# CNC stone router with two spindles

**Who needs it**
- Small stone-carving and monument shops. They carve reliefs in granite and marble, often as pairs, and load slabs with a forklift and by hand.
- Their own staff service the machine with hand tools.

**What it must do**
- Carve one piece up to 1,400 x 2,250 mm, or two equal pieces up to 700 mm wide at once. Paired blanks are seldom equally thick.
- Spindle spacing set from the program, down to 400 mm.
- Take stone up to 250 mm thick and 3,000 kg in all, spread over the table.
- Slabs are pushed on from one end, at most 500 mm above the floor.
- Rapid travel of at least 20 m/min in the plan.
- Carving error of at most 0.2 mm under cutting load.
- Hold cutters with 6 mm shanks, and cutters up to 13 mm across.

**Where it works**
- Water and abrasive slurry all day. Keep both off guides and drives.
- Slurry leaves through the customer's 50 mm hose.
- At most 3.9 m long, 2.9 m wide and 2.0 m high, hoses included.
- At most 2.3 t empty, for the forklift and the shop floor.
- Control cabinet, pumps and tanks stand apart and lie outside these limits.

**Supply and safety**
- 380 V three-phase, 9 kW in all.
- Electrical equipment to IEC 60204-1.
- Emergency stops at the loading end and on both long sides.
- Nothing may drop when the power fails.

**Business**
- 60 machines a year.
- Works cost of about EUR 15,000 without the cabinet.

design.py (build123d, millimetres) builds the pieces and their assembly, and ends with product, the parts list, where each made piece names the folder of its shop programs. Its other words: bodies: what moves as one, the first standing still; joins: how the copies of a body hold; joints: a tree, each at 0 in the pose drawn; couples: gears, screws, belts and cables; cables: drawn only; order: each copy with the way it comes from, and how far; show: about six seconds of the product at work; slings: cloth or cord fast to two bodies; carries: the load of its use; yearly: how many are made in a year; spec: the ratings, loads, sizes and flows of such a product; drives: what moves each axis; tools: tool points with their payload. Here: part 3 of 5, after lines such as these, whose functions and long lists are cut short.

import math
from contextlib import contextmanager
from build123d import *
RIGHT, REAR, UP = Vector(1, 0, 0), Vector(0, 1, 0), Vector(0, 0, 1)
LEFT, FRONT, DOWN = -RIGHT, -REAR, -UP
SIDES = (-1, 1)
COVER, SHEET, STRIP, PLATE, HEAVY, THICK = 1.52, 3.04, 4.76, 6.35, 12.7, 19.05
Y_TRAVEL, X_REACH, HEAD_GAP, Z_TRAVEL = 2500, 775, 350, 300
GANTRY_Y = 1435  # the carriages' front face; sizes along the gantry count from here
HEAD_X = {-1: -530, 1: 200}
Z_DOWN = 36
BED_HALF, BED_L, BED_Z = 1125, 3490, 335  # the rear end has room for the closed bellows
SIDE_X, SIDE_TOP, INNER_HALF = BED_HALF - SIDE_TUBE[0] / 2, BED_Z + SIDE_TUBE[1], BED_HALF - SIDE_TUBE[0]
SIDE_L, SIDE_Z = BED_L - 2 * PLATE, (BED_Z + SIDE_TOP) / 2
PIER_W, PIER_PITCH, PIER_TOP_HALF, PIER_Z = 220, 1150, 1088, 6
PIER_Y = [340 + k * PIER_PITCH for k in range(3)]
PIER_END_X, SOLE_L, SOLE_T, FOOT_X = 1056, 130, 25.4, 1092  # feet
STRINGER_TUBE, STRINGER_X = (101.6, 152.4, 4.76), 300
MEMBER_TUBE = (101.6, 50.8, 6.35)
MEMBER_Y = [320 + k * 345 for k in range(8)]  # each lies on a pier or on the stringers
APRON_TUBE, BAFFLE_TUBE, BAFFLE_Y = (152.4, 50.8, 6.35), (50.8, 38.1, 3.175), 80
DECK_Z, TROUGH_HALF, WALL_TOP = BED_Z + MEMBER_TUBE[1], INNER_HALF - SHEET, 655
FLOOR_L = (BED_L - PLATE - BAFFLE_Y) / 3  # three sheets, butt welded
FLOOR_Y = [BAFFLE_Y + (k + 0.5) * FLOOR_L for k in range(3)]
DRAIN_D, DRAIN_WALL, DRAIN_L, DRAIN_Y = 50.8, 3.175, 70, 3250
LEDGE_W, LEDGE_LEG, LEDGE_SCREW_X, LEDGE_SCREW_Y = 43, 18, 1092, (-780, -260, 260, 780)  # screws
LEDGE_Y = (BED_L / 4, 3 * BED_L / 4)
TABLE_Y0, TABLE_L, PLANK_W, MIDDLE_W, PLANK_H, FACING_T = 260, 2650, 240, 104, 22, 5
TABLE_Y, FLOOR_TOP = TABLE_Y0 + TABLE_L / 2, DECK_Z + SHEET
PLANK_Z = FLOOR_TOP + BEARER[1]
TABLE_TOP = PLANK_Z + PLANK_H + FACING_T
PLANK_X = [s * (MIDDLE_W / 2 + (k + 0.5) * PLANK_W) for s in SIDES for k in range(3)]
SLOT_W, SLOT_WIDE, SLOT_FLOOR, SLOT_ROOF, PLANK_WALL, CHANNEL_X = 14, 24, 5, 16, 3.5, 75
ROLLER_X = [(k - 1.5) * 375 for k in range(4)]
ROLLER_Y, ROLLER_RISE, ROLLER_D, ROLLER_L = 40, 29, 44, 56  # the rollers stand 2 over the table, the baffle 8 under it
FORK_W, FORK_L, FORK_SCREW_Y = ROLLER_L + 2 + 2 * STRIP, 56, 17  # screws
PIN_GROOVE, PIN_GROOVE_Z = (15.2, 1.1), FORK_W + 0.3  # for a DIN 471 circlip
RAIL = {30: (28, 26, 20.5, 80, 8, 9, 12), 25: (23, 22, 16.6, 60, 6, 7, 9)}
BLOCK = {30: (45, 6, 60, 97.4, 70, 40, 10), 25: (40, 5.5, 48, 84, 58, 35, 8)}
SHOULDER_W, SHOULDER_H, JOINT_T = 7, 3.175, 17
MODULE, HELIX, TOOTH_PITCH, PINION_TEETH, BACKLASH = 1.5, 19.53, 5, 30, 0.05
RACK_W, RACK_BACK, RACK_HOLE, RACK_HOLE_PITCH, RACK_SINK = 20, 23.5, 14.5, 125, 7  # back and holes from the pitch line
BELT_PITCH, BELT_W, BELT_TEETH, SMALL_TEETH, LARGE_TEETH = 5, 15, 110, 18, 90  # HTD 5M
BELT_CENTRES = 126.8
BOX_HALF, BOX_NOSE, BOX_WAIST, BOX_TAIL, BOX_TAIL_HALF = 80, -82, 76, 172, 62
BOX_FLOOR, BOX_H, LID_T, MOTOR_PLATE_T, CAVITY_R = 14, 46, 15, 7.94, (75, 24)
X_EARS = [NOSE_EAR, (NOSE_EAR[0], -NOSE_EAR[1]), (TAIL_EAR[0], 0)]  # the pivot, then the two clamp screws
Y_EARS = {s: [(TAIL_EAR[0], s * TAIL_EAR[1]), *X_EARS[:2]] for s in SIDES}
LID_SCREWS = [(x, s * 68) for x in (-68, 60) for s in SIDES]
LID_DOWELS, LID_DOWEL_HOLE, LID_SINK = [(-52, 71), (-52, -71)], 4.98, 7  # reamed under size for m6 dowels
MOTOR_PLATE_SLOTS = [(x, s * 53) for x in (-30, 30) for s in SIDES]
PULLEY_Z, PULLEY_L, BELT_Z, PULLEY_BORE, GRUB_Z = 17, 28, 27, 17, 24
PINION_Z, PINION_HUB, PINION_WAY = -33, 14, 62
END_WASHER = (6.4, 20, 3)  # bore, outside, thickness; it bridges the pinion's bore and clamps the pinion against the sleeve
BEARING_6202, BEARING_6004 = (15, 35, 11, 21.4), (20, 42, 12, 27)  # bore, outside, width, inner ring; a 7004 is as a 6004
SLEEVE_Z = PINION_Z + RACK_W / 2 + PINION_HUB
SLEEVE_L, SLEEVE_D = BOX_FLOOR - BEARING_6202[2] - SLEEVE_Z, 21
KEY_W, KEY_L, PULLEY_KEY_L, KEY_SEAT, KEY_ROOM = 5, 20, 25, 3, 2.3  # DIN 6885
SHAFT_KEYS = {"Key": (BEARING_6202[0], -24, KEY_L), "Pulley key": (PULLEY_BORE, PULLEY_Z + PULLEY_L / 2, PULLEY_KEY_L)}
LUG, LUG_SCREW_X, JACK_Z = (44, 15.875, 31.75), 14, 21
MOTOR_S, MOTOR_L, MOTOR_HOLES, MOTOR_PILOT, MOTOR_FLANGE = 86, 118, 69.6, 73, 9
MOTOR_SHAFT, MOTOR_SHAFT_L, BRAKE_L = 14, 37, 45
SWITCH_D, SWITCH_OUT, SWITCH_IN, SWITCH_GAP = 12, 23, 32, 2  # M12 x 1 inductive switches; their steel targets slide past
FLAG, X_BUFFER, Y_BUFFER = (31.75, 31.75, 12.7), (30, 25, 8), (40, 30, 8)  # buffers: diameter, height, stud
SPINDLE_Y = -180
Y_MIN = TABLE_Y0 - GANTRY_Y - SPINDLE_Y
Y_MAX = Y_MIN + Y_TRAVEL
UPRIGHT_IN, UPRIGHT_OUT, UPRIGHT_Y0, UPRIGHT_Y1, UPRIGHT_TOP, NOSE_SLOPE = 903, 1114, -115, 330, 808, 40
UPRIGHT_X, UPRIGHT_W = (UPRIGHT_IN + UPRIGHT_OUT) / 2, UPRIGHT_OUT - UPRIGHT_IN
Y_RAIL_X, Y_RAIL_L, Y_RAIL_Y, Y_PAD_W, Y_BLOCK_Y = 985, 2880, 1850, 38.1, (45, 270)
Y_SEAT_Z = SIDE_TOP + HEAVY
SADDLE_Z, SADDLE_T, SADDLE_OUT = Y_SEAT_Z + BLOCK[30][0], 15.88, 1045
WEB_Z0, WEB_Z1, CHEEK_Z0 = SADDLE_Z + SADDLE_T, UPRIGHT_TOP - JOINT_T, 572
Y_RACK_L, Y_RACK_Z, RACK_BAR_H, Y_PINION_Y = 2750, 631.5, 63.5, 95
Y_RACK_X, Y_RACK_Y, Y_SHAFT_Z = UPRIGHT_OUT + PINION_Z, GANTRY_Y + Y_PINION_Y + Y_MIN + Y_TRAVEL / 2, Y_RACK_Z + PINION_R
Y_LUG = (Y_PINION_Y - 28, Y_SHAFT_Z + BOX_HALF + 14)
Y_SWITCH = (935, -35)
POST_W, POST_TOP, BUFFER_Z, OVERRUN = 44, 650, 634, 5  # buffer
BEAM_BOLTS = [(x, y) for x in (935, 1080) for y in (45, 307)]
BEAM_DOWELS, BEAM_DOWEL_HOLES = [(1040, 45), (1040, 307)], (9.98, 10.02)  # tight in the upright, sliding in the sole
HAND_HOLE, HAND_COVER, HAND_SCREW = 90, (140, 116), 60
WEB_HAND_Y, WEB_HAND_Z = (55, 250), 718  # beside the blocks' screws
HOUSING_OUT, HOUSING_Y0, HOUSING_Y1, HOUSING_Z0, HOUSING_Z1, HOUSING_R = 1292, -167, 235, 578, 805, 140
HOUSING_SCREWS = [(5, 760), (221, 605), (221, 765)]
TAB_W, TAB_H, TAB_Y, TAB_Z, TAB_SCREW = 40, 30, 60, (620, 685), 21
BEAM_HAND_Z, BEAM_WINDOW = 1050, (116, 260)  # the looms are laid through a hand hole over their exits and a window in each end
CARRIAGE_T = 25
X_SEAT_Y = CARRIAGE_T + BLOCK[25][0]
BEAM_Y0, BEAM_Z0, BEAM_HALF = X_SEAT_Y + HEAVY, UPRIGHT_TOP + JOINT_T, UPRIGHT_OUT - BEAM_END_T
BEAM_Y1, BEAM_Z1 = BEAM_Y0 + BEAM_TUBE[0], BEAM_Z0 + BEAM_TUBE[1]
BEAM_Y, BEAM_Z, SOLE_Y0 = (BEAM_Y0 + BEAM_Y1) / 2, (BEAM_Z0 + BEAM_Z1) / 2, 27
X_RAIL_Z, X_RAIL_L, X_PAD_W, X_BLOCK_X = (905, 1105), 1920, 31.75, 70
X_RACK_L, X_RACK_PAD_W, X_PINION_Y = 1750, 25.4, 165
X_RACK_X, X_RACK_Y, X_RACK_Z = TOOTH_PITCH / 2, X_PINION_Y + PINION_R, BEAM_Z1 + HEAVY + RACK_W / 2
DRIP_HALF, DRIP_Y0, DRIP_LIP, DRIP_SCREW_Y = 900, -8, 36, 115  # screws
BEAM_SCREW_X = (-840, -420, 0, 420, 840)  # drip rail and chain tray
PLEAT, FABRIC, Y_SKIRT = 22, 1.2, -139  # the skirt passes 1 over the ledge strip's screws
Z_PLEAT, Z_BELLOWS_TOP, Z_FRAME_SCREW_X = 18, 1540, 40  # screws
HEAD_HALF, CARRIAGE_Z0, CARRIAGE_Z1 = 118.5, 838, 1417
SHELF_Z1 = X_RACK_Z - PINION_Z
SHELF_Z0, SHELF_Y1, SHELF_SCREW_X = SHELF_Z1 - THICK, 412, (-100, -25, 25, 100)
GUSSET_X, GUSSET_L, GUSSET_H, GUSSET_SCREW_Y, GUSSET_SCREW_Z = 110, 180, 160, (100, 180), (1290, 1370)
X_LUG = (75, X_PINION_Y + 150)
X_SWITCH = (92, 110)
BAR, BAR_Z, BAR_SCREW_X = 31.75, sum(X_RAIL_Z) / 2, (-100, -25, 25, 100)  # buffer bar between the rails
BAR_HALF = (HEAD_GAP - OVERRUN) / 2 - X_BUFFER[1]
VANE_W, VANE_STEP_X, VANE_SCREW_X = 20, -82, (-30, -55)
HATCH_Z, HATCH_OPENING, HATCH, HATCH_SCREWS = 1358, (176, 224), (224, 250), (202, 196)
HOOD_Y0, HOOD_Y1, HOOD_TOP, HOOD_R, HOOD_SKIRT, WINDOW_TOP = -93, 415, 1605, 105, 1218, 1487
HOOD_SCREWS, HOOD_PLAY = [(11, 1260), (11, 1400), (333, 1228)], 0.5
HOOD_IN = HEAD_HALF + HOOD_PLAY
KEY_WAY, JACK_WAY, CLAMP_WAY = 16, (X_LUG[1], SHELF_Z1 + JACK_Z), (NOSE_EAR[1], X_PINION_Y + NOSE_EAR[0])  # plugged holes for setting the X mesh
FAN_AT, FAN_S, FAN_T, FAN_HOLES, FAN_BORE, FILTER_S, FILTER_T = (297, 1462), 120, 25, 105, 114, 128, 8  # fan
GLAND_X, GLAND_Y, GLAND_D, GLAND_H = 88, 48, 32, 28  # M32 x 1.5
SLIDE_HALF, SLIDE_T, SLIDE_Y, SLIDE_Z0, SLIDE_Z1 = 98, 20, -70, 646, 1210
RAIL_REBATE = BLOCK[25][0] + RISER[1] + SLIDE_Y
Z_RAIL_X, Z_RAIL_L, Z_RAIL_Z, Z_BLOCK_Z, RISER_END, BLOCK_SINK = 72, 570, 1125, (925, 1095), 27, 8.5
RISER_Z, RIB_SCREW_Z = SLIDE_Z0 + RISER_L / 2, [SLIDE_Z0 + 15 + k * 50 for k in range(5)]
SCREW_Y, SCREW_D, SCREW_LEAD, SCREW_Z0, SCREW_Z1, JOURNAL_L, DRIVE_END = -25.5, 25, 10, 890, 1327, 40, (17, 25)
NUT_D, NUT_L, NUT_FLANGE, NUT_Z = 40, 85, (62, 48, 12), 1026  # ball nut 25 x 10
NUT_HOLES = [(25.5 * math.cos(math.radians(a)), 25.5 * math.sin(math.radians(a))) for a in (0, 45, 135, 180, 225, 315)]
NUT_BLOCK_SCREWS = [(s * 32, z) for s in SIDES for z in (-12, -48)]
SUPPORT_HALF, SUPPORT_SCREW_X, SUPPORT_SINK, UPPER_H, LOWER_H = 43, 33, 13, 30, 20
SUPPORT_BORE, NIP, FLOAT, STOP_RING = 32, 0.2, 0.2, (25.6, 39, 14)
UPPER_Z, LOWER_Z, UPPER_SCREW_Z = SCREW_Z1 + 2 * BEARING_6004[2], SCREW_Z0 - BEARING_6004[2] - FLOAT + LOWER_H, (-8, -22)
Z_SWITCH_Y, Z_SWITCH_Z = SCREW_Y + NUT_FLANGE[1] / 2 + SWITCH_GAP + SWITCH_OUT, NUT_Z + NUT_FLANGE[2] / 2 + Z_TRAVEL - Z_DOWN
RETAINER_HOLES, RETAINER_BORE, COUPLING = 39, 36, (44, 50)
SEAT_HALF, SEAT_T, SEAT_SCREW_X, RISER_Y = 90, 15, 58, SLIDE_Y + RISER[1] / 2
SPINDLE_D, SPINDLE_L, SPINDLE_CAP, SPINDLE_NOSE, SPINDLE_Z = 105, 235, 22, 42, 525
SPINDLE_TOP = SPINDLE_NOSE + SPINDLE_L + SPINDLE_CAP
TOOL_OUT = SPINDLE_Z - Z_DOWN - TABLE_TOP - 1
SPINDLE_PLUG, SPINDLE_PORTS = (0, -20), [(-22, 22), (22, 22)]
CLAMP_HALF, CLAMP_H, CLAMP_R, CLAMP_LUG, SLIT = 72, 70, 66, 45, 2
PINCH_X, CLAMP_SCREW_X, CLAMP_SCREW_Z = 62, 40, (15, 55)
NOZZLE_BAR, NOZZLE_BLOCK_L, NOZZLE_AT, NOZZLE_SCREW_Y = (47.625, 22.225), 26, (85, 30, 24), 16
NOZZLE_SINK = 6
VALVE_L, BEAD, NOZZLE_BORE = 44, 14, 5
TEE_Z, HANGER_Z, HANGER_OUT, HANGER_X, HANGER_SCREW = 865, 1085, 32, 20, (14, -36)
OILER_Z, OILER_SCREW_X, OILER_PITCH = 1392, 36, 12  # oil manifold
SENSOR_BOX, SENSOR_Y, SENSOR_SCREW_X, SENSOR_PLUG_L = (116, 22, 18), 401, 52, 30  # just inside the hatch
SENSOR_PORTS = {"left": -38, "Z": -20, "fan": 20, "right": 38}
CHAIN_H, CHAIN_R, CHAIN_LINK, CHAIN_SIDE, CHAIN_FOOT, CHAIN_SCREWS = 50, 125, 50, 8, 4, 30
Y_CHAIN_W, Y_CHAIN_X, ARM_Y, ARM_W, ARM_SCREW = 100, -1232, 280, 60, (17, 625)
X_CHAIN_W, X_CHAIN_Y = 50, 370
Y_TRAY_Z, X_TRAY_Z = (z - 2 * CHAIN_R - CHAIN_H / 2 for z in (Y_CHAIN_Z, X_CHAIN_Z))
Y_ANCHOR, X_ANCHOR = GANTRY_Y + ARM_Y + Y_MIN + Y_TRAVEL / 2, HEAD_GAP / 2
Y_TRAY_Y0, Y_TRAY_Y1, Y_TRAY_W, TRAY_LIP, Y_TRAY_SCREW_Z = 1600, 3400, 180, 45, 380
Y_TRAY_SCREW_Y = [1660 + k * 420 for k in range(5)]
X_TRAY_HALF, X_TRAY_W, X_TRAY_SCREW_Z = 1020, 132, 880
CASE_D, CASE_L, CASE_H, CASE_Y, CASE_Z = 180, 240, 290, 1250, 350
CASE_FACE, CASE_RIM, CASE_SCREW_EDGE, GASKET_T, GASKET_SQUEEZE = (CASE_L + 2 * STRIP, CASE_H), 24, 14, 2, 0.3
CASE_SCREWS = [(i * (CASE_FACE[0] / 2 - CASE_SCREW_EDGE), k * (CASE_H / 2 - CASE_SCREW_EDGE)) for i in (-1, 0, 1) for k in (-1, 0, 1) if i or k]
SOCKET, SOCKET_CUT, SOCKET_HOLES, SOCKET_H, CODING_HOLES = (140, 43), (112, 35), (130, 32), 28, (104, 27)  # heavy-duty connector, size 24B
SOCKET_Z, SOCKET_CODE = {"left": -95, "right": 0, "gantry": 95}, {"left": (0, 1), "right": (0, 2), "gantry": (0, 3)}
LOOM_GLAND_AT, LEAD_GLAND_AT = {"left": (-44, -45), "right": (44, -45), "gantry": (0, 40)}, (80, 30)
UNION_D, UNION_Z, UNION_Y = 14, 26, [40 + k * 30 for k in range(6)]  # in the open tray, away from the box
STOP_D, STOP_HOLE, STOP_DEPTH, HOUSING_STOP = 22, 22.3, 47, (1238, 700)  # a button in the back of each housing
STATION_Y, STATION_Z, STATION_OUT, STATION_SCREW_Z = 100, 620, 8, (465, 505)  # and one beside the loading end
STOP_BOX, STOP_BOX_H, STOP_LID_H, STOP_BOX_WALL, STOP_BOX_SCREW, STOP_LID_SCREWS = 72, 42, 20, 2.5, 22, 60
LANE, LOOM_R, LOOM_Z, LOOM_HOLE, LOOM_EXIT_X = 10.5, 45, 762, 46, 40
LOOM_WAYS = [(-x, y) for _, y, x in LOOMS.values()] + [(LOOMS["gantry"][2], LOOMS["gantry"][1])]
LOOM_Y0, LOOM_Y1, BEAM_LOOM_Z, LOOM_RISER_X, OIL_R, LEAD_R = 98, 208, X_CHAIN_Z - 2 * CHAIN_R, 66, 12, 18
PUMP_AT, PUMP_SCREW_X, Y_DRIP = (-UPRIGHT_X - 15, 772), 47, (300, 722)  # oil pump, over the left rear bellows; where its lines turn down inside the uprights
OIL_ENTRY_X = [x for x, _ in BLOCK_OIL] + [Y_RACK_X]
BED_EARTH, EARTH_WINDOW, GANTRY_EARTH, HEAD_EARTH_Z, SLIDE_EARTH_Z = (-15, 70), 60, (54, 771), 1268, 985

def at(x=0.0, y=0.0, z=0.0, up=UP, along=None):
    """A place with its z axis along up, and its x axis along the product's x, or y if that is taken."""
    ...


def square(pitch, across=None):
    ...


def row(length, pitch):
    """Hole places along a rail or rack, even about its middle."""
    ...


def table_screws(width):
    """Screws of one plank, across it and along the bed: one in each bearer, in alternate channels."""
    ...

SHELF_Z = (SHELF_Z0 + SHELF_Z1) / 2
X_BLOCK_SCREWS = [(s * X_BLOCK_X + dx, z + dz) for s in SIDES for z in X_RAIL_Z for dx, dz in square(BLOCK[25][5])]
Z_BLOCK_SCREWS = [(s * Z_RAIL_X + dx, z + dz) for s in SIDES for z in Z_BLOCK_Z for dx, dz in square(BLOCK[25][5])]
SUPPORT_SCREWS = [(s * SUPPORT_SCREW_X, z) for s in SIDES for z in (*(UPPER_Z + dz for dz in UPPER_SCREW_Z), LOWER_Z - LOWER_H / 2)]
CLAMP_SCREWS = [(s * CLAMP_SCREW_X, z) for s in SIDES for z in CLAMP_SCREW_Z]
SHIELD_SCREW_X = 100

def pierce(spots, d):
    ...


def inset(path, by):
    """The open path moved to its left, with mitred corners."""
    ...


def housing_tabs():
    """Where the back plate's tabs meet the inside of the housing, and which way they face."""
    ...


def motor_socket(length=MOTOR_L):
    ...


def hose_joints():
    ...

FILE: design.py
def make_bellows(path, length, folds, screw_places, pleat=PLEAT):
    """Pleated fabric along z, inside the outline. The flat fold at each end opens outward and leaves its frame's screws free."""
    step = (length - 2 * FABRIC) / (2 * folds)
    crest, root = ([*inset(path, by), *inset(path, by + FABRIC)[::-1]] for by in (0, pleat - FABRIC))
    with BuildPart() as bellows:
        add(Solid.make_loft([Wire.make_polygon([(x, y, FABRIC + k * step) for x, y in (crest if k % 2 else root)]) for k in range(2 * folds + 1)], ruled=True))
        with BuildSketch(Plane.XY, Plane.XY.offset(length - FABRIC)):
            Polygon(*path, *inset(path, pleat)[::-1], align=None)
            pierce(screw_places, 12)
        extrude(amount=FABRIC, dir=UP)
    return bellows.part


# Building the machine: each copy's place and body, the joins, and the order of assembly
places, bodies, joins, joints, couples, drives, slings, tools, flows = {}, {"bed": []}, [], [], [], [], [], [], []
benches, fasteners, earths = [[]], {}, {}
GANTRY = Pos(0, GANTRY_Y, 0)
HAND = {-1: "left", 1: "right"}
HOOD_HALF = HOOD_IN + COVER
STANDARDS = {"Cap screw": "ISO4762", "Button screw": "ISO7380", "Countersunk screw": "ISO10642", "Set screw": "ISO4026"}


def axis(place, local=UP):
    return (place * Pos(local)).position - place.position


def copy(piece, body, place):
    places.setdefault(piece, []).append(place)
    name = f"{piece}-{len(places[piece])}"
    bodies.setdefault(body, []).append(name)
    return name


def fit(names, way=UP, travel=120, **how):
    benches[-1].append({"put": names, **(how or {"from": way, "travel": travel})})
    return names


def put(piece, body, place, way=None, travel=120, **how):
    """Fits one copy, which comes along its own z axis unless a way is given."""
    return fit([copy(piece, body, place)], way or axis(place), travel, **how)[0]


def screws(kind, d, length, body, spots):
    # All screws of the gantry and the heads are set with medium thread locker, which is left out
    piece, wet = f"{kind} M{d}x{length}", kind.startswith("Stainless")
    steel = {"material": "stainless steel 304", "finish": "stainless steel"} if wet else {"finish": "zinc steel"}
    fasteners[piece] = {"bought": f"{STANDARDS[kind.removeprefix('Stainless ').capitalize()]} M{d}x{length}", **steel}
    return fit([copy(piece, body, spot) for spot in spots], axis(spots[0]), length + 2)


def join(kind, first, *others):
    joins.extend([first, other, kind] for other in others)
    return first


def hinge(name, on, place, **more):
    joints.append({"name": name, "type": "hinge", "on": on, "moves": name, "at": place.position, "axis": axis(place), **more})


def guide(name, on, moves, place, way, low, high, **more):
    joints.append({"name": name, "type": "slide", "on": on, "moves": moves, "at": place.position, "axis": way, "range": [low, high], **more})


@contextmanager
def aside(name, way=UP, travel=300, **how):
    """What is put inside is built on a bench and then fitted as one."""
    benches.append([])
    yield
    steps = benches.pop()
    benches[-1].append({"group": name, "steps": steps})
    fit(["@" + name], way, travel, **how)


def fit_rail(piece, size, length, body, place):
    _, high, _, pitch, screw, _, sink = RAIL[size]
    put(piece, body, place)
    screws("Cap screw", screw, 25, body, [place * Pos(x, 0, high - sink) for x in row(length, pitch)])


def fit_rack(piece, length, body, place):
    rack = put(piece, body, place)
    screws("Cap screw", 6, 25, body, [place * Pos(x, -RACK_HOLE, RACK_W / 2 - RACK_SINK) for x in row(length, RACK_HOLE_PITCH)])
    return rack


def fit_switch(body, place):
    put("Proximity switch", body, place, travel=SWITCH_IN + 2)
    put("Switch nut", body, place, travel=SWITCH_OUT + 2)


def clinch(sheet, body, spots):
    # The nuts are pressed into the bare sheet and plugged for coating; here they follow the coat
    for spot in spots:
        join("press", put("Clinch nut", body, spot, travel=10), sheet)
    return sheet


def fit_earth(body, place):
    """On a masked spot; the lug's barrel lies along x."""
    put("Earth lock washer", body, place, travel=15)
    put("Earth lug", body, place * Pos(0, 0, 0.6), travel=15)
    screws("Button screw", 5, 8, body, [place * Pos(0, 0, 1.6)])
    earths[body] = place * at(20, 0, 3.9, RIGHT)


def bonding_screws(length, body, spots):
    """Serrated washers on masked spots earth a cover through its screws."""
    fit([copy("Earth lock washer", body, spot) for spot in spots], axis(spots[0]), 15)
    screws("Button screw", 5, length, body, [spot * Pos(0, 0, 0.6) for spot in spots])


def fit_bearing(name, place, shaft_body, seat_body, way):
    return fit([copy(f"Bearing {name} inner ring", shaft_body, place), copy(f"Bearing {name} outer ring", seat_body, place)], way)


def weld_side_beam(s):
    with aside(f"{HAND[s]} side beam"):
        beam = put(f"{HAND[s].title()} side beam", "bed", at(s * SIDE_X, BED_L / 2, SIDE_Z))
        join("weld", put("Y rail pad", "bed", at(s * Y_RAIL_X, Y_RAIL_Y, Y_SEAT_Z, UP, REAR)), beam)
        join("weld", put("Rack bar", "bed", at(s * (Y_RACK_X - RACK_W / 2), Y_RACK_Y, SIDE_TOP, RIGHT * s, REAR * s), UP), beam)
    return beam


def weld_bed():
    """MAG fillets; the seams of the trough and of the connector box are welded tight."""
    piers = []
    for k, y in enumerate(PIER_Y):
        with aside(f"pier {k + 1}"):
            front, rear = (at(0, y + s * (PIER_W - PLATE) / 2, PIER_Z, FRONT) for s in SIDES)
            first, inside = put("Pier plate", "bed", front), []
            for s in SIDES:
                sole = join("weld", put("Pier sole", "bed", at(s * FOOT_X, y, PIER_Z, UP, RIGHT * s), REAR), first)
                end = join("weld", put("Pier web", "bed", at(s * PIER_END_X, y, PIER_Z + SOLE_T, RIGHT), REAR), first, sole)
                inside += [sole, end, join("weld", put("Pier web", "bed", at(s * STRINGER_X, y, PIER_Z + SOLE_T, RIGHT), REAR), first)]
            piers.append((first, join("weld", put("Pier plate", "bed", rear, REAR), *inside)))
    for k in range(2):
        for s in SIDES:
            join("weld", put("Stringer", "bed", at(s * STRINGER_X, PIER_Y[k] + PIER_PITCH / 2, BED_Z - STRINGER_TUBE[1] / 2), UP, 200), piers[k][1], piers[k + 1][0])
    beams = [join("weld", weld_side_beam(s), *sum(piers, ())) for s in SIDES]
    level = DECK_Z - MEMBER_TUBE[1] / 2
    members = {y: join("weld", put("Cross member", "bed", at(0, y, level), UP, 300), *beams) for y in MEMBER_Y}
    apron = join("weld", put("Apron", "bed", at(0, APRON_TUBE[0] / 2, level), UP, 300), *beams)
    walls = [[join("weld", put("Trough wall", "bed", at(s * (INNER_HALF - SHEET / 2), y, DECK_Z, RIGHT), LEFT * s), beam) for s, beam in zip(SIDES, beams)] for y in LEDGE_Y]
    for pair in zip(*walls):
        join("weld", *pair)
    last = apron
    for piece, y, beside in zip(("Front floor", "Front floor", "Rear floor"), FLOOR_Y, (walls[0], walls[0] + walls[1], walls[1])):
        below = [under for under in MEMBER_Y if abs(under - y) < FLOOR_L / 2]
        last = join("weld", put(piece, "bed", at(0, y, DECK_Z), UP, 300), last, *beside, *(members[under] for under in below))
        for under in below:
            join("weld", put("Table bearer", "bed", at(0, under, PLANK_Z, UP, RIGHT * (-1) ** MEMBER_Y.index(under)), UP, 300), last)
    join("weld", put("Baffle", "bed", at(0, BAFFLE_Y + BAFFLE_TUBE[0] / 2, FLOOR_TOP + BAFFLE_TUBE[1] / 2), UP, 300), "Front floor-1", *walls[0])
    join("weld", put("Rear wall", "bed", at(0, BED_L, BED_Z, FRONT), REAR), last, *walls[1])
    join("weld", put("Drain", "bed", at(0, DRAIN_Y, DECK_Z), DOWN), last)
    for s, beam in zip(SIDES, beams):
        for k in SIDES:
            join("weld", put("Side end plate", "bed", at(s * SIDE_X, (BED_L + k * SIDE_L) / 2, SIDE_Z, REAR * k)), beam)
            join("weld", put("Stop post", "bed", stop_post(s, k), UP), beam)
        join("weld", put("Home flag", "bed", at(s * Y_SWITCH[0], GANTRY_Y + Y_SWITCH[1] + Y_MIN - FLAG[0] / 2, SIDE_TOP + FLAG[1] / 2, RIGHT), UP), beam)
    box = join("weld", put("Connector box", "bed", CASE), beams[0])
    ends = [join("weld", put(piece, "bed", place), box) for piece, place in (("Connector panel", PANEL), ("Gland plate", GLANDS))]
    join("weld", put("Connector rim", "bed", CASE * Pos(0, 0, CASE_D)), box, *ends)


def stop_post(side, end):
    y = GANTRY_Y + (UPRIGHT_Y1 + Y_MAX if end > 0 else UPRIGHT_Y0 + Y_MIN) + end * (OVERRUN + Y_BUFFER[1])
    return at(side * Y_RAIL_X, y, SIDE_TOP, FRONT * end, RIGHT * end)


def fit_out_bed():
    for s in SIDES:
        for y in PIER_Y:
            put("Levelling foot", "bed", at(s * FOOT_X, y), DOWN, 80)
            put("Foot nut", "bed", at(s * FOOT_X, y, PIER_Z + SOLE_T), UP, 60)
    for x, width in [(0, MIDDLE_W), *((x, PLANK_W) for x in PLANK_X)]:
        plank = put("Plank" if x else "Middle plank", "bed", at(x, TABLE_Y, PLANK_Z))
        for end in SIDES:
            join("glue", put("Plank cap" if x else "Middle plank cap", "bed", at(x, TABLE_Y + end * TABLE_L / 2, PLANK_Z + PLANK_H / 2, REAR * end), UP), plank)
        screws("Stainless cap screw", 6, 14, "bed", [at(x + dx, y, PLANK_Z + SLOT_FLOOR) for dx, y in table_screws(width)])
        facing = join("glue", put("Facing" if x else "Middle facing", "bed", at(x, TABLE_Y, PLANK_Z + PLANK_H)), plank)
        for cap in fit([copy("Hole cap", "bed", at(x + dx, y, TABLE_TOP)) for dx, y in table_screws(width)], UP, 10):
            join("press", cap, facing)
    for k, x in enumerate(ROLLER_X):
        put("Roller fork", "bed", at(x, ROLLER_Y, DECK_Z))
        screws("Stainless button screw", 6, 12, "bed", [at(x, ROLLER_Y + s * FORK_SCREW_Y, DECK_Z + STRIP) for s in SIDES])
        pin = at(x, ROLLER_Y, DECK_Z + ROLLER_RISE, LEFT)
        put("Roller", f"roller {k + 1}", pin, UP)
        put("Roller pin", "bed", pin * Pos(0, 0, -FORK_W / 2), RIGHT)
        put("Roller circlip", "bed", pin * Pos(0, 0, PIN_GROOVE_Z + 0.05 - FORK_W / 2), LEFT, 20)
        hinge(f"roller {k + 1}", "bed", pin)
    for s in SIDES:
        for y in LEDGE_Y:
            put("Ledge strip", "bed", at(s * BED_HALF, y, SIDE_TOP, UP, RIGHT * s), RIGHT * s)
            screws("Button screw", 5, 10, "bed", [at(s * LEDGE_SCREW_X, y + dy, SIDE_TOP + COVER) for dy in LEDGE_SCREW_Y])
        fit_rail("Y rail", 30, Y_RAIL_L, "bed", at(s * Y_RAIL_X, Y_RAIL_Y, Y_SEAT_Z, UP, REAR))
        for y, nipple in zip(Y_BLOCK_Y[::-1], (FRONT, REAR)):
            off_rail = GANTRY_Y + y - Y_RAIL_Y + (Y_RAIL_L + BLOCK[30][3]) / 2 + 3
            put("Y guide block", "gantry", GANTRY * at(s * Y_RAIL_X, y, Y_SEAT_Z, UP, nipple), path=[FRONT * off_rail, UP * 150])
        for end in SIDES:
            put("Y buffer", "bed", stop_post(s, end) * Pos(0, BUFFER_Z - SIDE_TOP, 0), travel=20)
    return [fit_rack("Y rack", Y_RACK_L, "bed", at(s * Y_RACK_X, Y_RACK_Y, Y_RACK_Z, RIGHT * s, REAR * s)) for s in SIDES]


def level_plate(side, x, z):
    """Level plates of the left upright are those of the right, turned over."""
    return GANTRY * at(side * x, 0, z, UP * side, RIGHT * side)


def fit_upright(s):
    with aside(f"{HAND[s]} upright"):
        saddle = put("Saddle", "gantry", level_plate(s, Y_RAIL_X, SADDLE_Z + SADDLE_T / 2), UP)
        web = join("weld", put("Upright web", "gantry", GANTRY * at(s * (UPRIGHT_IN + HEAVY / 2), 0, WEB_Z0, RIGHT), UP), saddle)
        back = join("weld", put(f"{HAND[s].title()} upright back", "gantry", GANTRY * at(s * UPRIGHT_X, UPRIGHT_Y1, WEB_Z0, FRONT), REAR), saddle, web)
        cheek = join("weld", put("Upright cheek", "gantry", GANTRY * at(s * (UPRIGHT_OUT - HEAVY / 2), 0, WEB_Z0, RIGHT), RIGHT * s), back)
        join("weld", put("Upright nose", "gantry", GANTRY * at(s * UPRIGHT_X, 0, WEB_Z0), FRONT), saddle, web, cheek)
        join("weld", put("Upright top", "gantry", level_plate(s, UPRIGHT_X, UPRIGHT_TOP - JOINT_T / 2), UP), web, cheek, back)
        put("Edge guard", "gantry", GANTRY * at(s * (UPRIGHT_OUT - HEAVY / 2), 0, LOOM_Z, RIGHT), RIGHT * s, 30)
        for x in OIL_ENTRY_X:
            put("Oil grommet", "gantry", GANTRY * at(s * x, UPRIGHT_Y1, Y_DRIP[1], REAR), travel=20)
        fit_switch("gantry", GANTRY * at(s * Y_SWITCH[0], Y_SWITCH[1], SADDLE_Z, DOWN))
    screws("Cap screw", 8, 25, "gantry", [GANTRY * at(s * Y_RAIL_X + x, y + dy, WEB_Z0) for y in Y_BLOCK_Y for x, dy in square(BLOCK[30][5])])


def fit_hand_cover(place):
    put("Hand hole cover", "gantry", place, travel=30)
    screws("Button screw", 5, 10, "gantry", [place * Pos(k * HAND_SCREW, 0, SHEET) for k in SIDES])

def fit_beam():
    """The Y blocks' screws stay slack until the beam is bolted and dowelled; the gantry is run to and fro, and they are tightened through the hand holes."""
    rack = GANTRY * at(X_RACK_X, X_RACK_Y, X_RACK_Z, UP, LEFT)
    with aside("beam"):
        beam = put("Beam", "gantry", GANTRY * at(0, BEAM_Y, BEAM_Z))
        for s, z in zip(SIDES, X_RAIL_Z):
            join("weld", put("Beam end plate", "gantry", GANTRY * at(s * BEAM_HALF, BEAM_Y, BEAM_Z, RIGHT * s)), beam)
            join("weld", put("Beam sole", "gantry", level_plate(s, UPRIGHT_X, UPRIGHT_TOP + JOINT_T / 2), DOWN), beam)
            stop = s * (X_REACH + BAR_HALF + X_BUFFER[1] + OVERRUN + THICK / 2)
            join("weld", put("Beam stop", "gantry", GANTRY * at(stop, BEAM_Y0, BAR_Z), FRONT), beam)
            join("weld", put("Home flag", "gantry", GANTRY * at(s * (X_REACH + X_SWITCH[0] + FLAG[0] / 2), X_SWITCH[1], BEAM_Z1 + FLAG[2] / 2)), beam)
            join("weld", put("X rail pad", "gantry", GANTRY * at(0, X_SEAT_Y, z, FRONT)), beam)
        join("weld", put("X rack pad", "gantry", rack * Pos(0, -RACK_HOLE, -RACK_W / 2)), beam)
        for x, y in LOOM_WAYS:
            put("Grommet", "gantry", GANTRY * at(x, y, BEAM_Z0, DOWN), travel=20)
    screws("Cap screw", 12, 35, "gantry", [GANTRY * at(s * x, y, BEAM_Z0) for s in SIDES for x, y in BEAM_BOLTS])
    for k, s in enumerate(SIDES):
        for x, y in BEAM_DOWELS:
            join("press", put("Beam dowel", "gantry", GANTRY * at(s * x, y, UPRIGHT_TOP - 15), UP, 40), f"Upright top-{k + 1}")
        for y in WEB_HAND_Y:
            fit_hand_cover(GANTRY * at(s * UPRIGHT_IN, y, WEB_HAND_Z, LEFT * s))
    fit_hand_cover(GANTRY * at(0, BEAM_Y1, BEAM_HAND_Z, REAR))
    for z in X_RAIL_Z:
        fit_rail("X rail", 25, X_RAIL_L, "gantry", GANTRY * at(0, X_SEAT_Y, z, FRONT))
    put("Drip rail", "gantry", GANTRY * at(0, 0, BEAM_Z0), DOWN, 60)
    screws("Button screw", 5, 10, "gantry", [GANTRY * at(x, DRIP_SCREW_Y, BEAM_Z0 - COVER, DOWN) for x in BEAM_SCREW_X])
    for s in SIDES:
        put("Grommet", "gantry", GANTRY * at(s * LOOM_EXIT_X, BEAM_Y1, BEAM_LOOM_Z, REAR), travel=20)
    with aside("X tray", REAR):
        nuts = [GANTRY * at(s * X_ANCHOR + x, X_CHAIN_Y + y, X_TRAY_Z - SHEET, DOWN) for s in SIDES for x, y in square(CHAIN_SCREWS)]
        clinch(put("X tray", "gantry", GANTRY * at(0, BEAM_Y1, X_TRAY_Z)), "gantry", nuts)
    screws("Button screw", 6, 12, "gantry", [GANTRY * at(x, BEAM_Y1 + SHEET, X_TRAY_SCREW_Z, REAR) for x in BEAM_SCREW_X])
    return fit_rack("X rack", X_RACK_L, "gantry", rack)


def fit_motor(piece, name, body, place):
    motor = fit([copy(piece, body, place), copy(f"{piece} shaft", name, place)], axis(place, DOWN))
    screws("Cap screw", 6, 16 if piece == "Feed motor" else 20, body, [place * at(x, y, -MOTOR_FLANGE, DOWN) for x, y in square(MOTOR_HOLES)])
    return motor


def fit_rack_drive(name, joint, body, box, rack, clear, ears, lug, flank, outlet):
    """Stepper, 5 to 1 belt and pinion: 30 mm a motor turn. The box swings about its pivot ear; the jack screw bears on its flank and sets the mesh."""
    shaft, rotor, out = f"{name} pinion", f"{name} motor", axis(box)
    motor = box * at(BELT_CENTRES, 0, BOX_H + MOTOR_PLATE_T, DOWN, outlet)
    with aside(f"{name} drive", path=[clear * 4, out * 30, clear * -4, out * 170]):
        case = put("Box body", body, box)
        with aside(f"{name} shaft", out, 120):
            spindle = put("Pinion shaft", shaft, box)
            join("press", fit_bearing("6202", box * Pos(0, 0, SLEEVE_Z + SLEEVE_L), shaft, body, -out)[0], spindle)
            put("Pinion sleeve", shaft, box * Pos(0, 0, SLEEVE_Z), -out)
            for key, (d, z, _) in SHAFT_KEYS.items():
                put(key, shaft, box * at(d / 2 - KEY_SEAT, 0, z, RIGHT, UP), travel=10)
            large = put("Large pulley", shaft, box * Pos(0, 0, PULLEY_Z))
            for way in (REAR, LEFT):
                screws("Set screw", 5, 10, shaft, [box * at(0, 0, PULLEY_Z + GRUB_Z, way) * Pos(0, 0, PULLEY_BORE / 2 + 10)])
            put("Shim ring", shaft, box * Pos(0, 0, PULLEY_Z + PULLEY_L))  # picked to suit its box, so that the lid preloads the bearings by 0.03
            join("press", fit_bearing("6202", box * Pos(0, 0, BOX_H), shaft, body, out)[0], spindle)
        pinion = put("Pinion", shaft, box * Pos(0, 0, PINION_Z), -out)
        end = box * at(0, 0, PINION_Z - RACK_W / 2, DOWN)
        put("End washer", shaft, end)
        screws("Cap screw", 6, 12, shaft, [end * Pos(0, 0, END_WASHER[2])])
        with aside(f"{name} motor unit", out, 120):
            put("Motor plate", body, box * Pos(BELT_CENTRES, 0, BOX_H))
            stepper = fit_motor("Feed motor", rotor, body, motor)
            put("Key", rotor, motor * at(MOTOR_SHAFT / 2 - KEY_SEAT, 0, MOTOR_SHAFT_L - 13, RIGHT, UP), travel=10)
            hub = box * at(BELT_CENTRES, 0, PULLEY_Z, UP, outlet)
            small = put("Small pulley", rotor, hub, -out)
            screws("Set screw", 4, 5, rotor, [hub * at(0, MOTOR_SHAFT / 2 + 5, GRUB_Z, REAR)])
        belt = put("Timing belt", body, box * Pos(0, 0, BELT_Z), in_place="wound")  # an endless belt, slipped over both pulleys
        slots = [box * Pos(BELT_CENTRES + x, y, BOX_H + MOTOR_PLATE_T) for x, y in MOTOR_PLATE_SLOTS]
        fit([copy("Washer M6", body, spot) for spot in slots], out)
        screws("Cap screw", 6, 20, body, [spot * Pos(0, 0, 1.6) for spot in slots])
        for x, y in LID_DOWELS:
            join("press", put("Lid dowel", body, box * Pos(x, y, BOX_H - 8)), case)
        put("Box lid", body, box * Pos(0, 0, BOX_H), path=[out * 30, axis(box, LEFT) * 200])
        screws("Cap screw", 6, 20, body, [box * Pos(x, y, BOX_H + LID_T - LID_SINK) for x, y in LID_SCREWS])
    put("Pivot screw", body, box * Pos(*ears[0]), travel=40)
    clamps = [box * Pos(x, y, BOX_FLOOR) for x, y in ears[1:]]
    fit([copy("Washer M8", body, spot) for spot in clamps], out, 40)
    screws("Cap screw", 8, 25, body, [spot * Pos(0, 0, 1.6) for spot in clamps])
    with aside(f"{name} jack", path=[axis(lug, REAR) * 4, axis(lug) * 60]):
        put("Jack lug", body, lug)
        screws("Set screw", 8, 35, body, [lug * at(0, 35 - flank, JACK_Z, REAR)])
        put("Jack nut", body, lug * at(0, LUG[1] / 2, JACK_Z, REAR))
    screws("Cap screw", 6, 45, body, [lug * Pos(s * LUG_SCREW_X, 0, LUG[2]) for s in SIDES])
    put("Motor plug", body, motor * motor_socket(), travel=20)
    hinge(shaft, body, box)
    hinge(rotor, body, box * Pos(BELT_CENTRES, 0, 0))
    sense = round(out.cross(clear).dot(REAR if joint == "Y" else RIGHT))
    couples.append({"follows": shaft, "drive": joint, "ratio": sense * 360 / (PINION_TEETH * TOOTH_PITCH), "between": [pinion, rack]})
    couples.append({"follows": rotor, "drive": shaft, "ratio": LARGE_TEETH / SMALL_TEETH, "between": [small, large], "belt": belt})
    drives.append({"joint": joint, "by": stepper, "rated": 560, "peak": 1600, "speed": 417})


def fit_chain_end(piece, body, place):
    end = put(piece, body, place, travel=40)
    screws("Button screw", 5, 10, body, [place * Pos(x, y, CHAIN_FOOT) for x, y in square(CHAIN_SCREWS)])
    join("tie", put(f"{piece[0]} loom strap", body, place, in_place="tied"), end)


def fit_stop_button(name, body, place, wall):
    head = f"{name} stop button"
    fit([copy("Stop button", body, place), copy("Stop button head", head, place)], axis(place))
    put("Stop button nut", body, place * at(0, 0, -wall, DOWN), travel=40)
    put("Stop contacts", body, place, axis(place, DOWN), 40)
    guide(head, body, head, place, axis(place, DOWN), 0, 5)


def fit_y_drive(s, rack):
    wall = lambda y, z, along: GANTRY * at(s * UPRIGHT_OUT, y, z, RIGHT * s, along)
    housing = wall(0, HOUSING_Z0, REAR * s)
    tabs = [GANTRY * at(s * (UPRIGHT_OUT + TAB_SCREW), 0, HOUSING_Z0, RIGHT) * Location(spot, turn) for spot, turn in housing_tabs()]
    with aside(f"{HAND[s]} housing back", RIGHT * s):
        clinch(put(f"{HAND[s].title()} housing back", "gantry", housing), "gantry", [tab * at(-SHEET, 0, 0, LEFT) for tab in tabs])
    screws("Button screw", 5, 10, "gantry", [wall(y, z, REAR) * Pos(0, 0, SHEET) for y, z in HOUSING_SCREWS])
    if s < 0:
        fit_earth("gantry", wall(*GANTRY_EARTH, REAR))
    fit_rack_drive(f"Y {HAND[s]}", "Y", "gantry", wall(Y_PINION_Y, Y_SHAFT_Z, FRONT), rack, UP, Y_EARS[s], wall(*Y_LUG, REAR * s), Y_LUG[1] - Y_SHAFT_Z - BOX_HALF, RIGHT)
    with aside(f"{HAND[s]} housing", RIGHT * s, 220):
        wrap = put(f"{HAND[s].title()} housing wrap", "gantry", housing)
        join("weld", put("Housing side", "gantry", GANTRY * at(s * (HOUSING_OUT - COVER / 2), 0, HOUSING_Z0, RIGHT), RIGHT * s), wrap)  # TIG, ground flush
        fit_stop_button(HAND[s], "gantry", GANTRY * at(s * HOUSING_STOP[0], HOUSING_Y1, HOUSING_STOP[1], REAR), COVER)
    for tab in tabs:
        screws("Button screw", 5, 8, "gantry", [tab * at(COVER, 0, 0, RIGHT)])


def fit_carriage(s, head, body):
    for z in X_RAIL_Z:
        for k in (-s, s):
            off_rail = (X_RAIL_L + BLOCK[25][3]) / 2 + 12 - s * (HEAD_X[s] + k * X_BLOCK_X)
            put("X guide block", body, head * at(k * X_BLOCK_X, X_SEAT_Y, z, FRONT, LEFT * k), path=[RIGHT * s * off_rail, FRONT * 100])
    with aside(body, FRONT, 450):
        put("Carriage plate", body, head * at(0, 0, Z_RAIL_Z))
        put("Splash shield", body, head * at(0, 0, CARRIAGE_Z0), DOWN)
        screws("Button screw", 6, 16, body, [head * at(k * SHIELD_SCREW_X, CARRIAGE_T / 2, CARRIAGE_Z0 - STRIP, DOWN) for k in SIDES])
        put("Buffer bar", body, head * at(0, CARRIAGE_T + BAR / 2, BAR_Z), REAR)
        screws("Cap screw", 8, 45, body, [head * at(x, CARRIAGE_T + BAR, BAR_Z, REAR) for x in BAR_SCREW_X])
        put("Proximity switch", body, head * at(0, Z_SWITCH_Y, Z_SWITCH_Z, FRONT), REAR, SWITCH_OUT + 4)  # senses the ball nut's flange
        put("Switch nut", body, head * at(0, CARRIAGE_T, Z_SWITCH_Z, REAR), travel=SWITCH_IN + 2)
        fit_earth(body, head * at(0, CARRIAGE_T, HEAD_EARTH_Z, REAR, RIGHT * -s))
        put("Oil manifold", body, head * at(0, CARRIAGE_T, OILER_Z, REAR))
        screws("Cap screw", 5, 25, body, [head * at(k * OILER_SCREW_X, CARRIAGE_T + 16, OILER_Z, REAR) for k in SIDES])
        put("Shelf", body, head * at(0, 0, SHELF_Z0), REAR)
        screws("Cap screw", 8, 30, body, [head * at(x, 11, SHELF_Z, FRONT) for x in SHELF_SCREW_X])
        fit_switch(body, head * at(s * X_SWITCH[0], X_SWITCH[1], SHELF_Z0, DOWN))
        put("Sensor box", body, head * at(0, SENSOR_Y, SHELF_Z1))
        ports = head * at(0, SENSOR_Y, SHELF_Z1 + SENSOR_BOX[2])
        screws("Cap screw", 3, 25, body, [ports * Pos(k * SENSOR_SCREW_X, 0) for k in SIDES])
        fit([copy("Sensor plug", body, ports * Pos(x, 0)) for port, x in SENSOR_PORTS.items() if s < 0 or port != "left"], UP, 20)
        for k in SIDES:
            put("Gusset", body, head * at(k * GUSSET_X, CARRIAGE_T, SHELF_Z1, RIGHT), RIGHT * k)
            screws("Cap screw", 6, 25, body, [head * at(k * GUSSET_X, 12, z, FRONT) for z in GUSSET_SCREW_Z])
            screws("Cap screw", 6, 25, body, [head * at(k * GUSSET_X, y, SHELF_Z0 + 7, DOWN) for y in GUSSET_SCREW_Y])
            put("X buffer", body, head * at(k * BAR_HALF, CARRIAGE_T + BAR / 2, BAR_Z, RIGHT * k), travel=20)
        if s < 0:
            fit_switch(body, head * at(*X_SWITCH, SHELF_Z0, DOWN))
        else:
            put("Collision vane", body, head * at(0, X_SWITCH[1], SHELF_Z0), DOWN)
            screws("Cap screw", 6, 16, body, [head * at(x, X_SWITCH[1], SHELF_Z0 - SHEET, DOWN) for x in VANE_SCREW_X])
    screws("Cap screw", 6, 20, body, [head * at(x, 12, z, FRONT) for x, z in X_BLOCK_SCREWS])


def fit_z_axis(s, head, body, slide):
    joint, screw = f"Z {HAND[s]}", f"Z {HAND[s]} screw"
    line = lambda z: head * at(0, SCREW_Y, z)
    for k in SIDES:
        fit_rail("Z rail", 25, Z_RAIL_L, body, head * at(k * Z_RAIL_X, RAIL_REBATE, Z_RAIL_Z, FRONT, UP))
        for z, nipple in zip(Z_BLOCK_Z, (UP, DOWN)):
            put("Z guide block", slide, head * at(k * Z_RAIL_X, RAIL_REBATE, z, FRONT, nipple), UP, Z_RAIL_L)
    with aside(f"{joint} ball screw", FRONT):
        rod_, nut = fit([copy("Ball screw", screw, line(SCREW_Z1)), copy("Ball nut", slide, line(NUT_Z))])
        put("Nut housing", slide, line(NUT_Z), DOWN, 250)
        screws("Cap screw", 6, 25, slide, [line(NUT_Z + NUT_FLANGE[2]) * Pos(x, y) for x, y in NUT_HOLES])
        with aside(f"{joint} upper support"):
            join("glue", put("Upper support", body, line(UPPER_Z)), put("Stop ring", body, line(UPPER_Z - UPPER_H - STOP_RING[2]), DOWN))
        for k in range(2):
            fit_bearing("7004", line(SCREW_Z1 + k * BEARING_6004[2]), screw, body, UP)
        put("Bearing lock nut", screw, line(UPPER_Z))
        with aside(f"{joint} lower support", DOWN):
            join("glue", put("Lower support", body, line(LOWER_Z)), put("Stop ring", body, line(LOWER_Z)))
        join("press", fit_bearing("6004", line(SCREW_Z0 - BEARING_6004[2]), screw, body, DOWN)[0], rod_)
        put("Screw circlip", screw, line(SCREW_Z0 - BEARING_6004[2] - 1.25), DOWN, 20)
        for retainer in (line(UPPER_Z), line(LOWER_Z - LOWER_H) * at(up=DOWN)):
            put("Bearing retainer", body, retainer)
            screws("Cap screw", 4, 12, body, [retainer * Pos(x, y, STRIP) for x, y in square(RETAINER_HOLES)])
    screws("Cap screw", 6, 50, body, [head * at(x, 2 * SCREW_Y + SUPPORT_SINK, z, FRONT) for x, z in SUPPORT_SCREWS])
    middle = line(SCREW_Z1 + JOURNAL_L + DRIVE_END[1] + 1.5)
    coupling = put("Coupling", screw, middle)
    put("Motor seat", body, line(CARRIAGE_Z1))
    screws("Cap screw", 8, 30, body, [head * at(k * SEAT_SCREW_X, CARRIAGE_T / 2, CARRIAGE_Z1 + SEAT_T) for k in SIDES])
    flange = head * at(0, SCREW_Y, CARRIAGE_Z1 + SEAT_T, DOWN, FRONT)
    motor = fit_motor("Brake motor", screw, body, flange)
    put("Motor plug", body, flange * motor_socket(), travel=20)
    put("Brake plug", body, flange * motor_socket(MOTOR_L + BRAKE_L), travel=20)
    screws("Cap screw", 5, 16, screw, [middle * at(14, -6, k * 17, FRONT) for k in SIDES])
    join("clamp", coupling, rod_, motor[1])
    face = SLIDE_Y - SLIDE_T
    for k in SIDES:
        put("Riser", slide, head * at(k * Z_RAIL_X, RISER_Y, RISER_Z), FRONT)
    put("Slide", slide, head * at(0, face, SLIDE_Z0), FRONT)
    screws("Cap screw", 6, 50, slide, [head * at(x, face + BLOCK_SINK, z, FRONT) for x, z in Z_BLOCK_SCREWS])
    screws("Stainless cap screw", 8, 30, slide, [head * at(k * Z_RAIL_X, face + 9, z, FRONT) for k in SIDES for z in RIB_SCREW_Z])
    screws("Cap screw", 8, 25, slide, [head * at(x, face + 9, NUT_Z + z, FRONT) for x, z in NUT_BLOCK_SCREWS])
    guide(joint, body, slide, head * at(0, RAIL_REBATE, sum(Z_BLOCK_Z) / 2), UP, -Z_DOWN, Z_TRAVEL - Z_DOWN)
    hinge(screw, body, line(SCREW_Z1))
    couples.append({"follows": screw, "drive": joint, "ratio": -360 / SCREW_LEAD, "between": [rod_, nut], "unit": True})
    drives.append({"joint": joint, "by": motor, "rated": 1600, "peak": 4800, "speed": 83, "brake": True})


def fit_spindle(s, head, slide):
    rotor, face = f"{HAND[s]} spindle", SLIDE_Y - SLIDE_T
    base, nose = head * at(0, SPINDLE_Y, SLIDE_Z0), head * at(0, SPINDLE_Y, SPINDLE_Z)
    clamp = put("Spindle clamp", slide, base, FRONT)
    screws("Cap screw", 8, 25, slide, [head * at(x, SLIDE_Y - 9, SLIDE_Z0 + z, REAR) for x, z in CLAMP_SCREWS])
    with aside(rotor):
        motor = fit([copy("Spindle", slide, nose), copy("Spindle shaft", rotor, nose)])
        collet = put("Collet", rotor, nose, DOWN)
        put("Collet nut", rotor, nose, DOWN)
        cutter = put("Cutter", rotor, nose, DOWN)
    join("clamp", collet, cutter)
    screws("Stainless cap screw", 8, 60, slide, [base * at(PINCH_X, -CLAMP_LUG, z, FRONT) for z in CLAMP_SCREW_Z])
    join("clamp", clamp, motor[0])
    put("Spindle plug", slide, nose * Pos(*SPINDLE_PLUG, SPINDLE_TOP))
    for k in SIDES:
        block = base * at(k * NOZZLE_AT[0], *NOZZLE_AT[1:], UP, RIGHT * k)
        outlet = base * at(k * NOZZLE_AT[0], NOZZLE_AT[1], NOZZLE_AT[2] - NOZZLE_BAR[1] / 2, DOWN, Vector(-k * NOZZLE_AT[0], -NOZZLE_AT[1]).normalized())
        valve, cock = at(*outlet.position, DOWN), f"{rotor} {HAND[k]} valve"
        stem = valve * at(0, 0, VALVE_L / 2, REAR, UP)
        with aside(cock, RIGHT * k, 60):
            put("Nozzle block", slide, block)
            put("Hose fitting", slide, block * Pos(0, 0, NOZZLE_BAR[1] / 2))
            fit([copy("Valve", slide, valve), copy("Valve plug", cock, stem), copy("Jointed hose", slide, outlet), copy("Nozzle", slide, outlet * hose_joints()[-1])], DOWN)
        screws("Stainless cap screw", 5, 30, slide, [base * at(k * (CLAMP_HALF + NOZZLE_BLOCK_L - NOZZLE_SINK), NOZZLE_AT[1] + j * NOZZLE_SCREW_Y, NOZZLE_AT[2], RIGHT * k) for j in SIDES])
        hinge(cock, slide, stem, range=[0, 90])
        mouths = {"in": (block * Pos(0, 0, NOZZLE_BAR[1])).position, "out": (outlet * hose_joints()[-1] * Pos(0, 0, 22)).position}
        flows.append({"of": "water", "bar": 1, **mouths, "open": {cock: 0}, "shut": {cock: 90}, "bore": 3})
    put("Hose tee", slide, head * at(0, face - 8, TEE_Z, FRONT), UP)
    screws("Stainless cap screw", 4, 25, slide, [head * at(0, face - 16, TEE_Z - 13, FRONT)])
    with aside(f"{rotor} hanger", FRONT):
        put("Conduit hanger", slide, head * at(HANGER_X, face, HANGER_Z))
        fit_gland(slide, head * at(HANGER_X, face - HANGER_OUT, HANGER_Z), SHEET)
    screws("Button screw", 5, 12, slide, [head * at(HANGER_X + k * HANGER_SCREW[0], face - SHEET, HANGER_Z + HANGER_SCREW[1], FRONT) for k in SIDES])
    fit_earth(slide, head * at(0, face, SLIDE_EARTH_Z, FRONT, UP))
    hinge(rotor, slide, nose * at(up=DOWN))
    drives.append({"joint": rotor, "by": motor, "rated": 1.27, "peak": 1.9, "speed": 24000 * 6})
    tools.append({"on": cutter, "at": (nose * Pos(0, 0, -TOOL_OUT)).position, "payload_kg": 1})


def fit_gland(body, place, wall):
    put("Conduit gland", body, place, travel=30)
    put("Gland nut", body, place * at(0, 0, -wall, DOWN), travel=20)


def fit_hood(s, head, body, slide):
    pleats, hatch = SLIDE_Y - SLIDE_T / 2, head * at(0, HOOD_Y1, HATCH_Z, REAR)
    low, high = head * at(0, pleats, SLIDE_Z1), head * at(0, pleats, Z_BELLOWS_TOP, DOWN)
    lower = put("Z bellows frame", slide, low)
    screws("Countersunk screw", 5, 16, slide, [low * Pos(k * Z_FRAME_SCREW_X, 0, STRIP) for k in SIDES])
    with aside(f"{HAND[s]} hood", UP, 800):
        wrap = put("Hood wrap", body, head * at(0, 0, HOOD_TOP))
        with aside(f"{HAND[s]} hood ledge", REAR, 120):
            ledge = clinch(put("Hood ledge", body, head * at(0, pleats, Z_BELLOWS_TOP)), body, [high * at(k * Z_FRAME_SCREW_X, 0, -SHEET, DOWN) for k in SIDES])
        join("weld", ledge, wrap)
        sides = [join("weld", put("Hood side", body, head * at(k * (HOOD_IN + COVER / 2), 0, HOOD_TOP, RIGHT), RIGHT * k), wrap) for k in SIDES]  # TIG, ground flush
        clinch(wrap, body, [hatch * at(x, y, -COVER, DOWN) for x, y in square(*HATCH_SCREWS)])
        upper = put("Z bellows frame", body, high)
        screws("Countersunk screw", 5, 10, body, [high * Pos(k * Z_FRAME_SCREW_X, 0, STRIP) for k in SIDES])
        put("Fan", body, head * at(HOOD_IN, *FAN_AT, RIGHT), LEFT)
        for k in SIDES:
            fit_gland(body, head * at(k * GLAND_X, GLAND_Y, HOOD_TOP), COVER)
            vent = head * at(k * HOOD_HALF, *FAN_AT, RIGHT * k)
            put("Fan filter", body, vent)
            screws("Button screw", 4, 40 if k > 0 else 16, body, [vent * Pos(x, y, FILTER_T) for x, y in square(FAN_HOLES)])
            fit([copy("Filter nut", body, vent * at(x, y, -COVER - FAN_T * (k > 0), DOWN)) for x, y in square(FAN_HOLES)], LEFT * k, 20)
    put("Hood hatch", body, hatch)
    screws("Button screw", 5, 8, body, [hatch * Pos(x, y, COVER) for x, y in square(*HATCH_SCREWS)])
    for k, side in zip(SIDES, sides):
        bonding_screws(12, body, [head * at(k * HOOD_HALF, y, z, RIGHT * k) for y, z in HOOD_SCREWS])
        join("snap", put("Hole plug", body, head * at(k * HOOD_HALF, *JACK_WAY, RIGHT * k), travel=15), side)
    join("snap", put("Hole plug", body, head * at(*CLAMP_WAY, HOOD_TOP), travel=15), wrap)
    slings.append([join("glue", put("Z bellows", body, low * Pos(0, 0, STRIP), FRONT), lower, upper), body, slide])


def fit_head(s, rack):
    head, body, slide, joint = Pos(HEAD_X[s], GANTRY_Y, 0), f"{HAND[s]} carriage", f"{HAND[s]} slide", f"X {HAND[s]}"
    ends, parked = sorted(s * x - HEAD_X[s] for x in (X_REACH, HEAD_GAP - X_REACH)), {f"X {HAND[-s]}": -s * X_REACH - HEAD_X[-s]}
    guide(joint, "gantry", body, head * at(0, X_SEAT_Y, sum(X_RAIL_Z) / 2), RIGHT, *ends, after=parked)  # the whole stroke is free with the other head parked
    fit_chain_end("X chain end", "gantry", GANTRY * at(s * X_ANCHOR, X_CHAIN_Y, X_TRAY_Z, UP, RIGHT * s))
    fit_carriage(s, head, body)
    fit_chain_end("X chain end", body, head * at(0, X_CHAIN_Y, SHELF_Z0, DOWN, RIGHT * s))
    fit_z_axis(s, head, body, slide)
    fit_rack_drive(joint, joint, body, head * at(0, X_PINION_Y, SHELF_Z1, UP, REAR), rack, FRONT, X_EARS, head * at(*X_LUG, SHELF_Z1, UP, FRONT), X_LUG[0] - BOX_TAIL_HALF, LEFT)
    fit_spindle(s, head, slide)
    fit_hood(s, head, body, slide)


def fit_lead_gland(place, wall):
    put("Lead gland", "bed", place, travel=20)
    put("Lead gland nut", "bed", place * at(0, 0, -wall, DOWN), travel=20)


def fit_connector_box():
    fit_earth("bed", CASE * Pos(*BED_EARTH))
    for loom, z in SOCKET_Z.items():
        put("Socket", "bed", PANEL * Pos(0, z))
        screws("Cap screw", 4, 10, "bed", [PANEL * Pos(x, z + dz, 4) for x, dz in square(*SOCKET_HOLES)])
        fit([copy("Coding pin", "bed", PANEL * Pos(0, z) * Pos(*square(*CODING_HOLES)[k], SOCKET_H)) for k in SOCKET_CODE[loom]], FRONT, 20)
        gland = GLANDS * Pos(*LOOM_GLAND_AT[loom])
        put("Gantry gland" if loom == "gantry" else "Head gland", "bed", gland, travel=20)
        put("Loom gland nut", "bed", gland * at(0, 0, -STRIP, DOWN), travel=20)
    fit_lead_gland(CASE * at(LEAD_GLAND_AT[0], -CASE_H / 2, LEAD_GLAND_AT[1], FRONT), SHEET)
    put("Cover gasket", "bed", CASE * Pos(0, 0, CASE_D + STRIP))
    cover = CASE * Pos(0, 0, CASE_D + STRIP + GASKET_T - GASKET_SQUEEZE)
    put("Connector cover", "bed", cover)
    bonding_screws(12, "bed", [cover * Pos(x, y, SHEET) for x, y in CASE_SCREWS])


def fit_stop_station():
    put("Stop bracket", "bed", at(-BED_HALF, STATION_Y, STATION_Z), LEFT)
    screws("Button screw", 6, 12, "bed", [at(-BED_HALF - SHEET, STATION_Y, z, LEFT) for z in STATION_SCREW_Z])
    box = at(-BED_HALF - STATION_OUT - SHEET, STATION_Y, STATION_Z, LEFT, FRONT)
    put("Stop box", "bed", box)
    screws("Button screw", 4, 8, "bed", [box * Pos(s * STOP_BOX_SCREW, 0, STOP_BOX_WALL) for s in SIDES])
    fit_lead_gland(box * at(0, -STOP_BOX / 2, STOP_BOX_H / 2, FRONT), STOP_BOX_WALL)
    lid = box * Pos(0, 0, STOP_BOX_H + STOP_LID_H)
    with aside("stop box lid", LEFT):
        put("Stop box lid", "bed", lid)
        fit_stop_button("front", "bed", lid, STOP_BOX_WALL)
    screws("Stainless button screw", 4, 30, "bed", [lid * Pos(x, y) for x, y in square(STOP_LID_SCREWS)])


def fit_supply():
    anchor = at(Y_CHAIN_X, Y_ANCHOR, Y_TRAY_Z, UP, REAR)
    with aside("Y tray", LEFT):
        tray = put("Y tray", "bed", at(-BED_HALF, Y_TRAY_Y0, Y_TRAY_Z), LEFT)
        clinch(tray, "bed", [anchor * at(x, y, -SHEET, DOWN) for x, y in square(CHAIN_SCREWS)])
        for y in UNION_Y:
            union = at(-BED_HALF - Y_TRAY_W, Y_TRAY_Y0 + y, Y_TRAY_Z + UNION_Z, LEFT)
            put("Bulkhead union", "bed", union, travel=30)
            put("Union nut", "bed", union * at(0, 0, -SHEET, DOWN), travel=30)
        fit_chain_end("Y chain end", "bed", anchor)
    screws("Button screw", 6, 12, "bed", [at(-BED_HALF - SHEET, y, Y_TRAY_SCREW_Z, LEFT) for y in Y_TRAY_SCREW_Y])
    with aside("chain arm", LEFT):
        put("Chain arm", "gantry", GANTRY * at(-UPRIGHT_OUT, ARM_Y, CHEEK_Z0))
        fit_chain_end("Y chain end", "gantry", GANTRY * at(Y_CHAIN_X, ARM_Y, CHEEK_Z0, DOWN, REAR))
    screws("Cap screw", 6, 16, "gantry", [GANTRY * at(-UPRIGHT_OUT - PLATE, ARM_Y + k * ARM_SCREW[0], ARM_SCREW[1], LEFT) for k in SIDES])
    fit_connector_box()
    fit_stop_station()
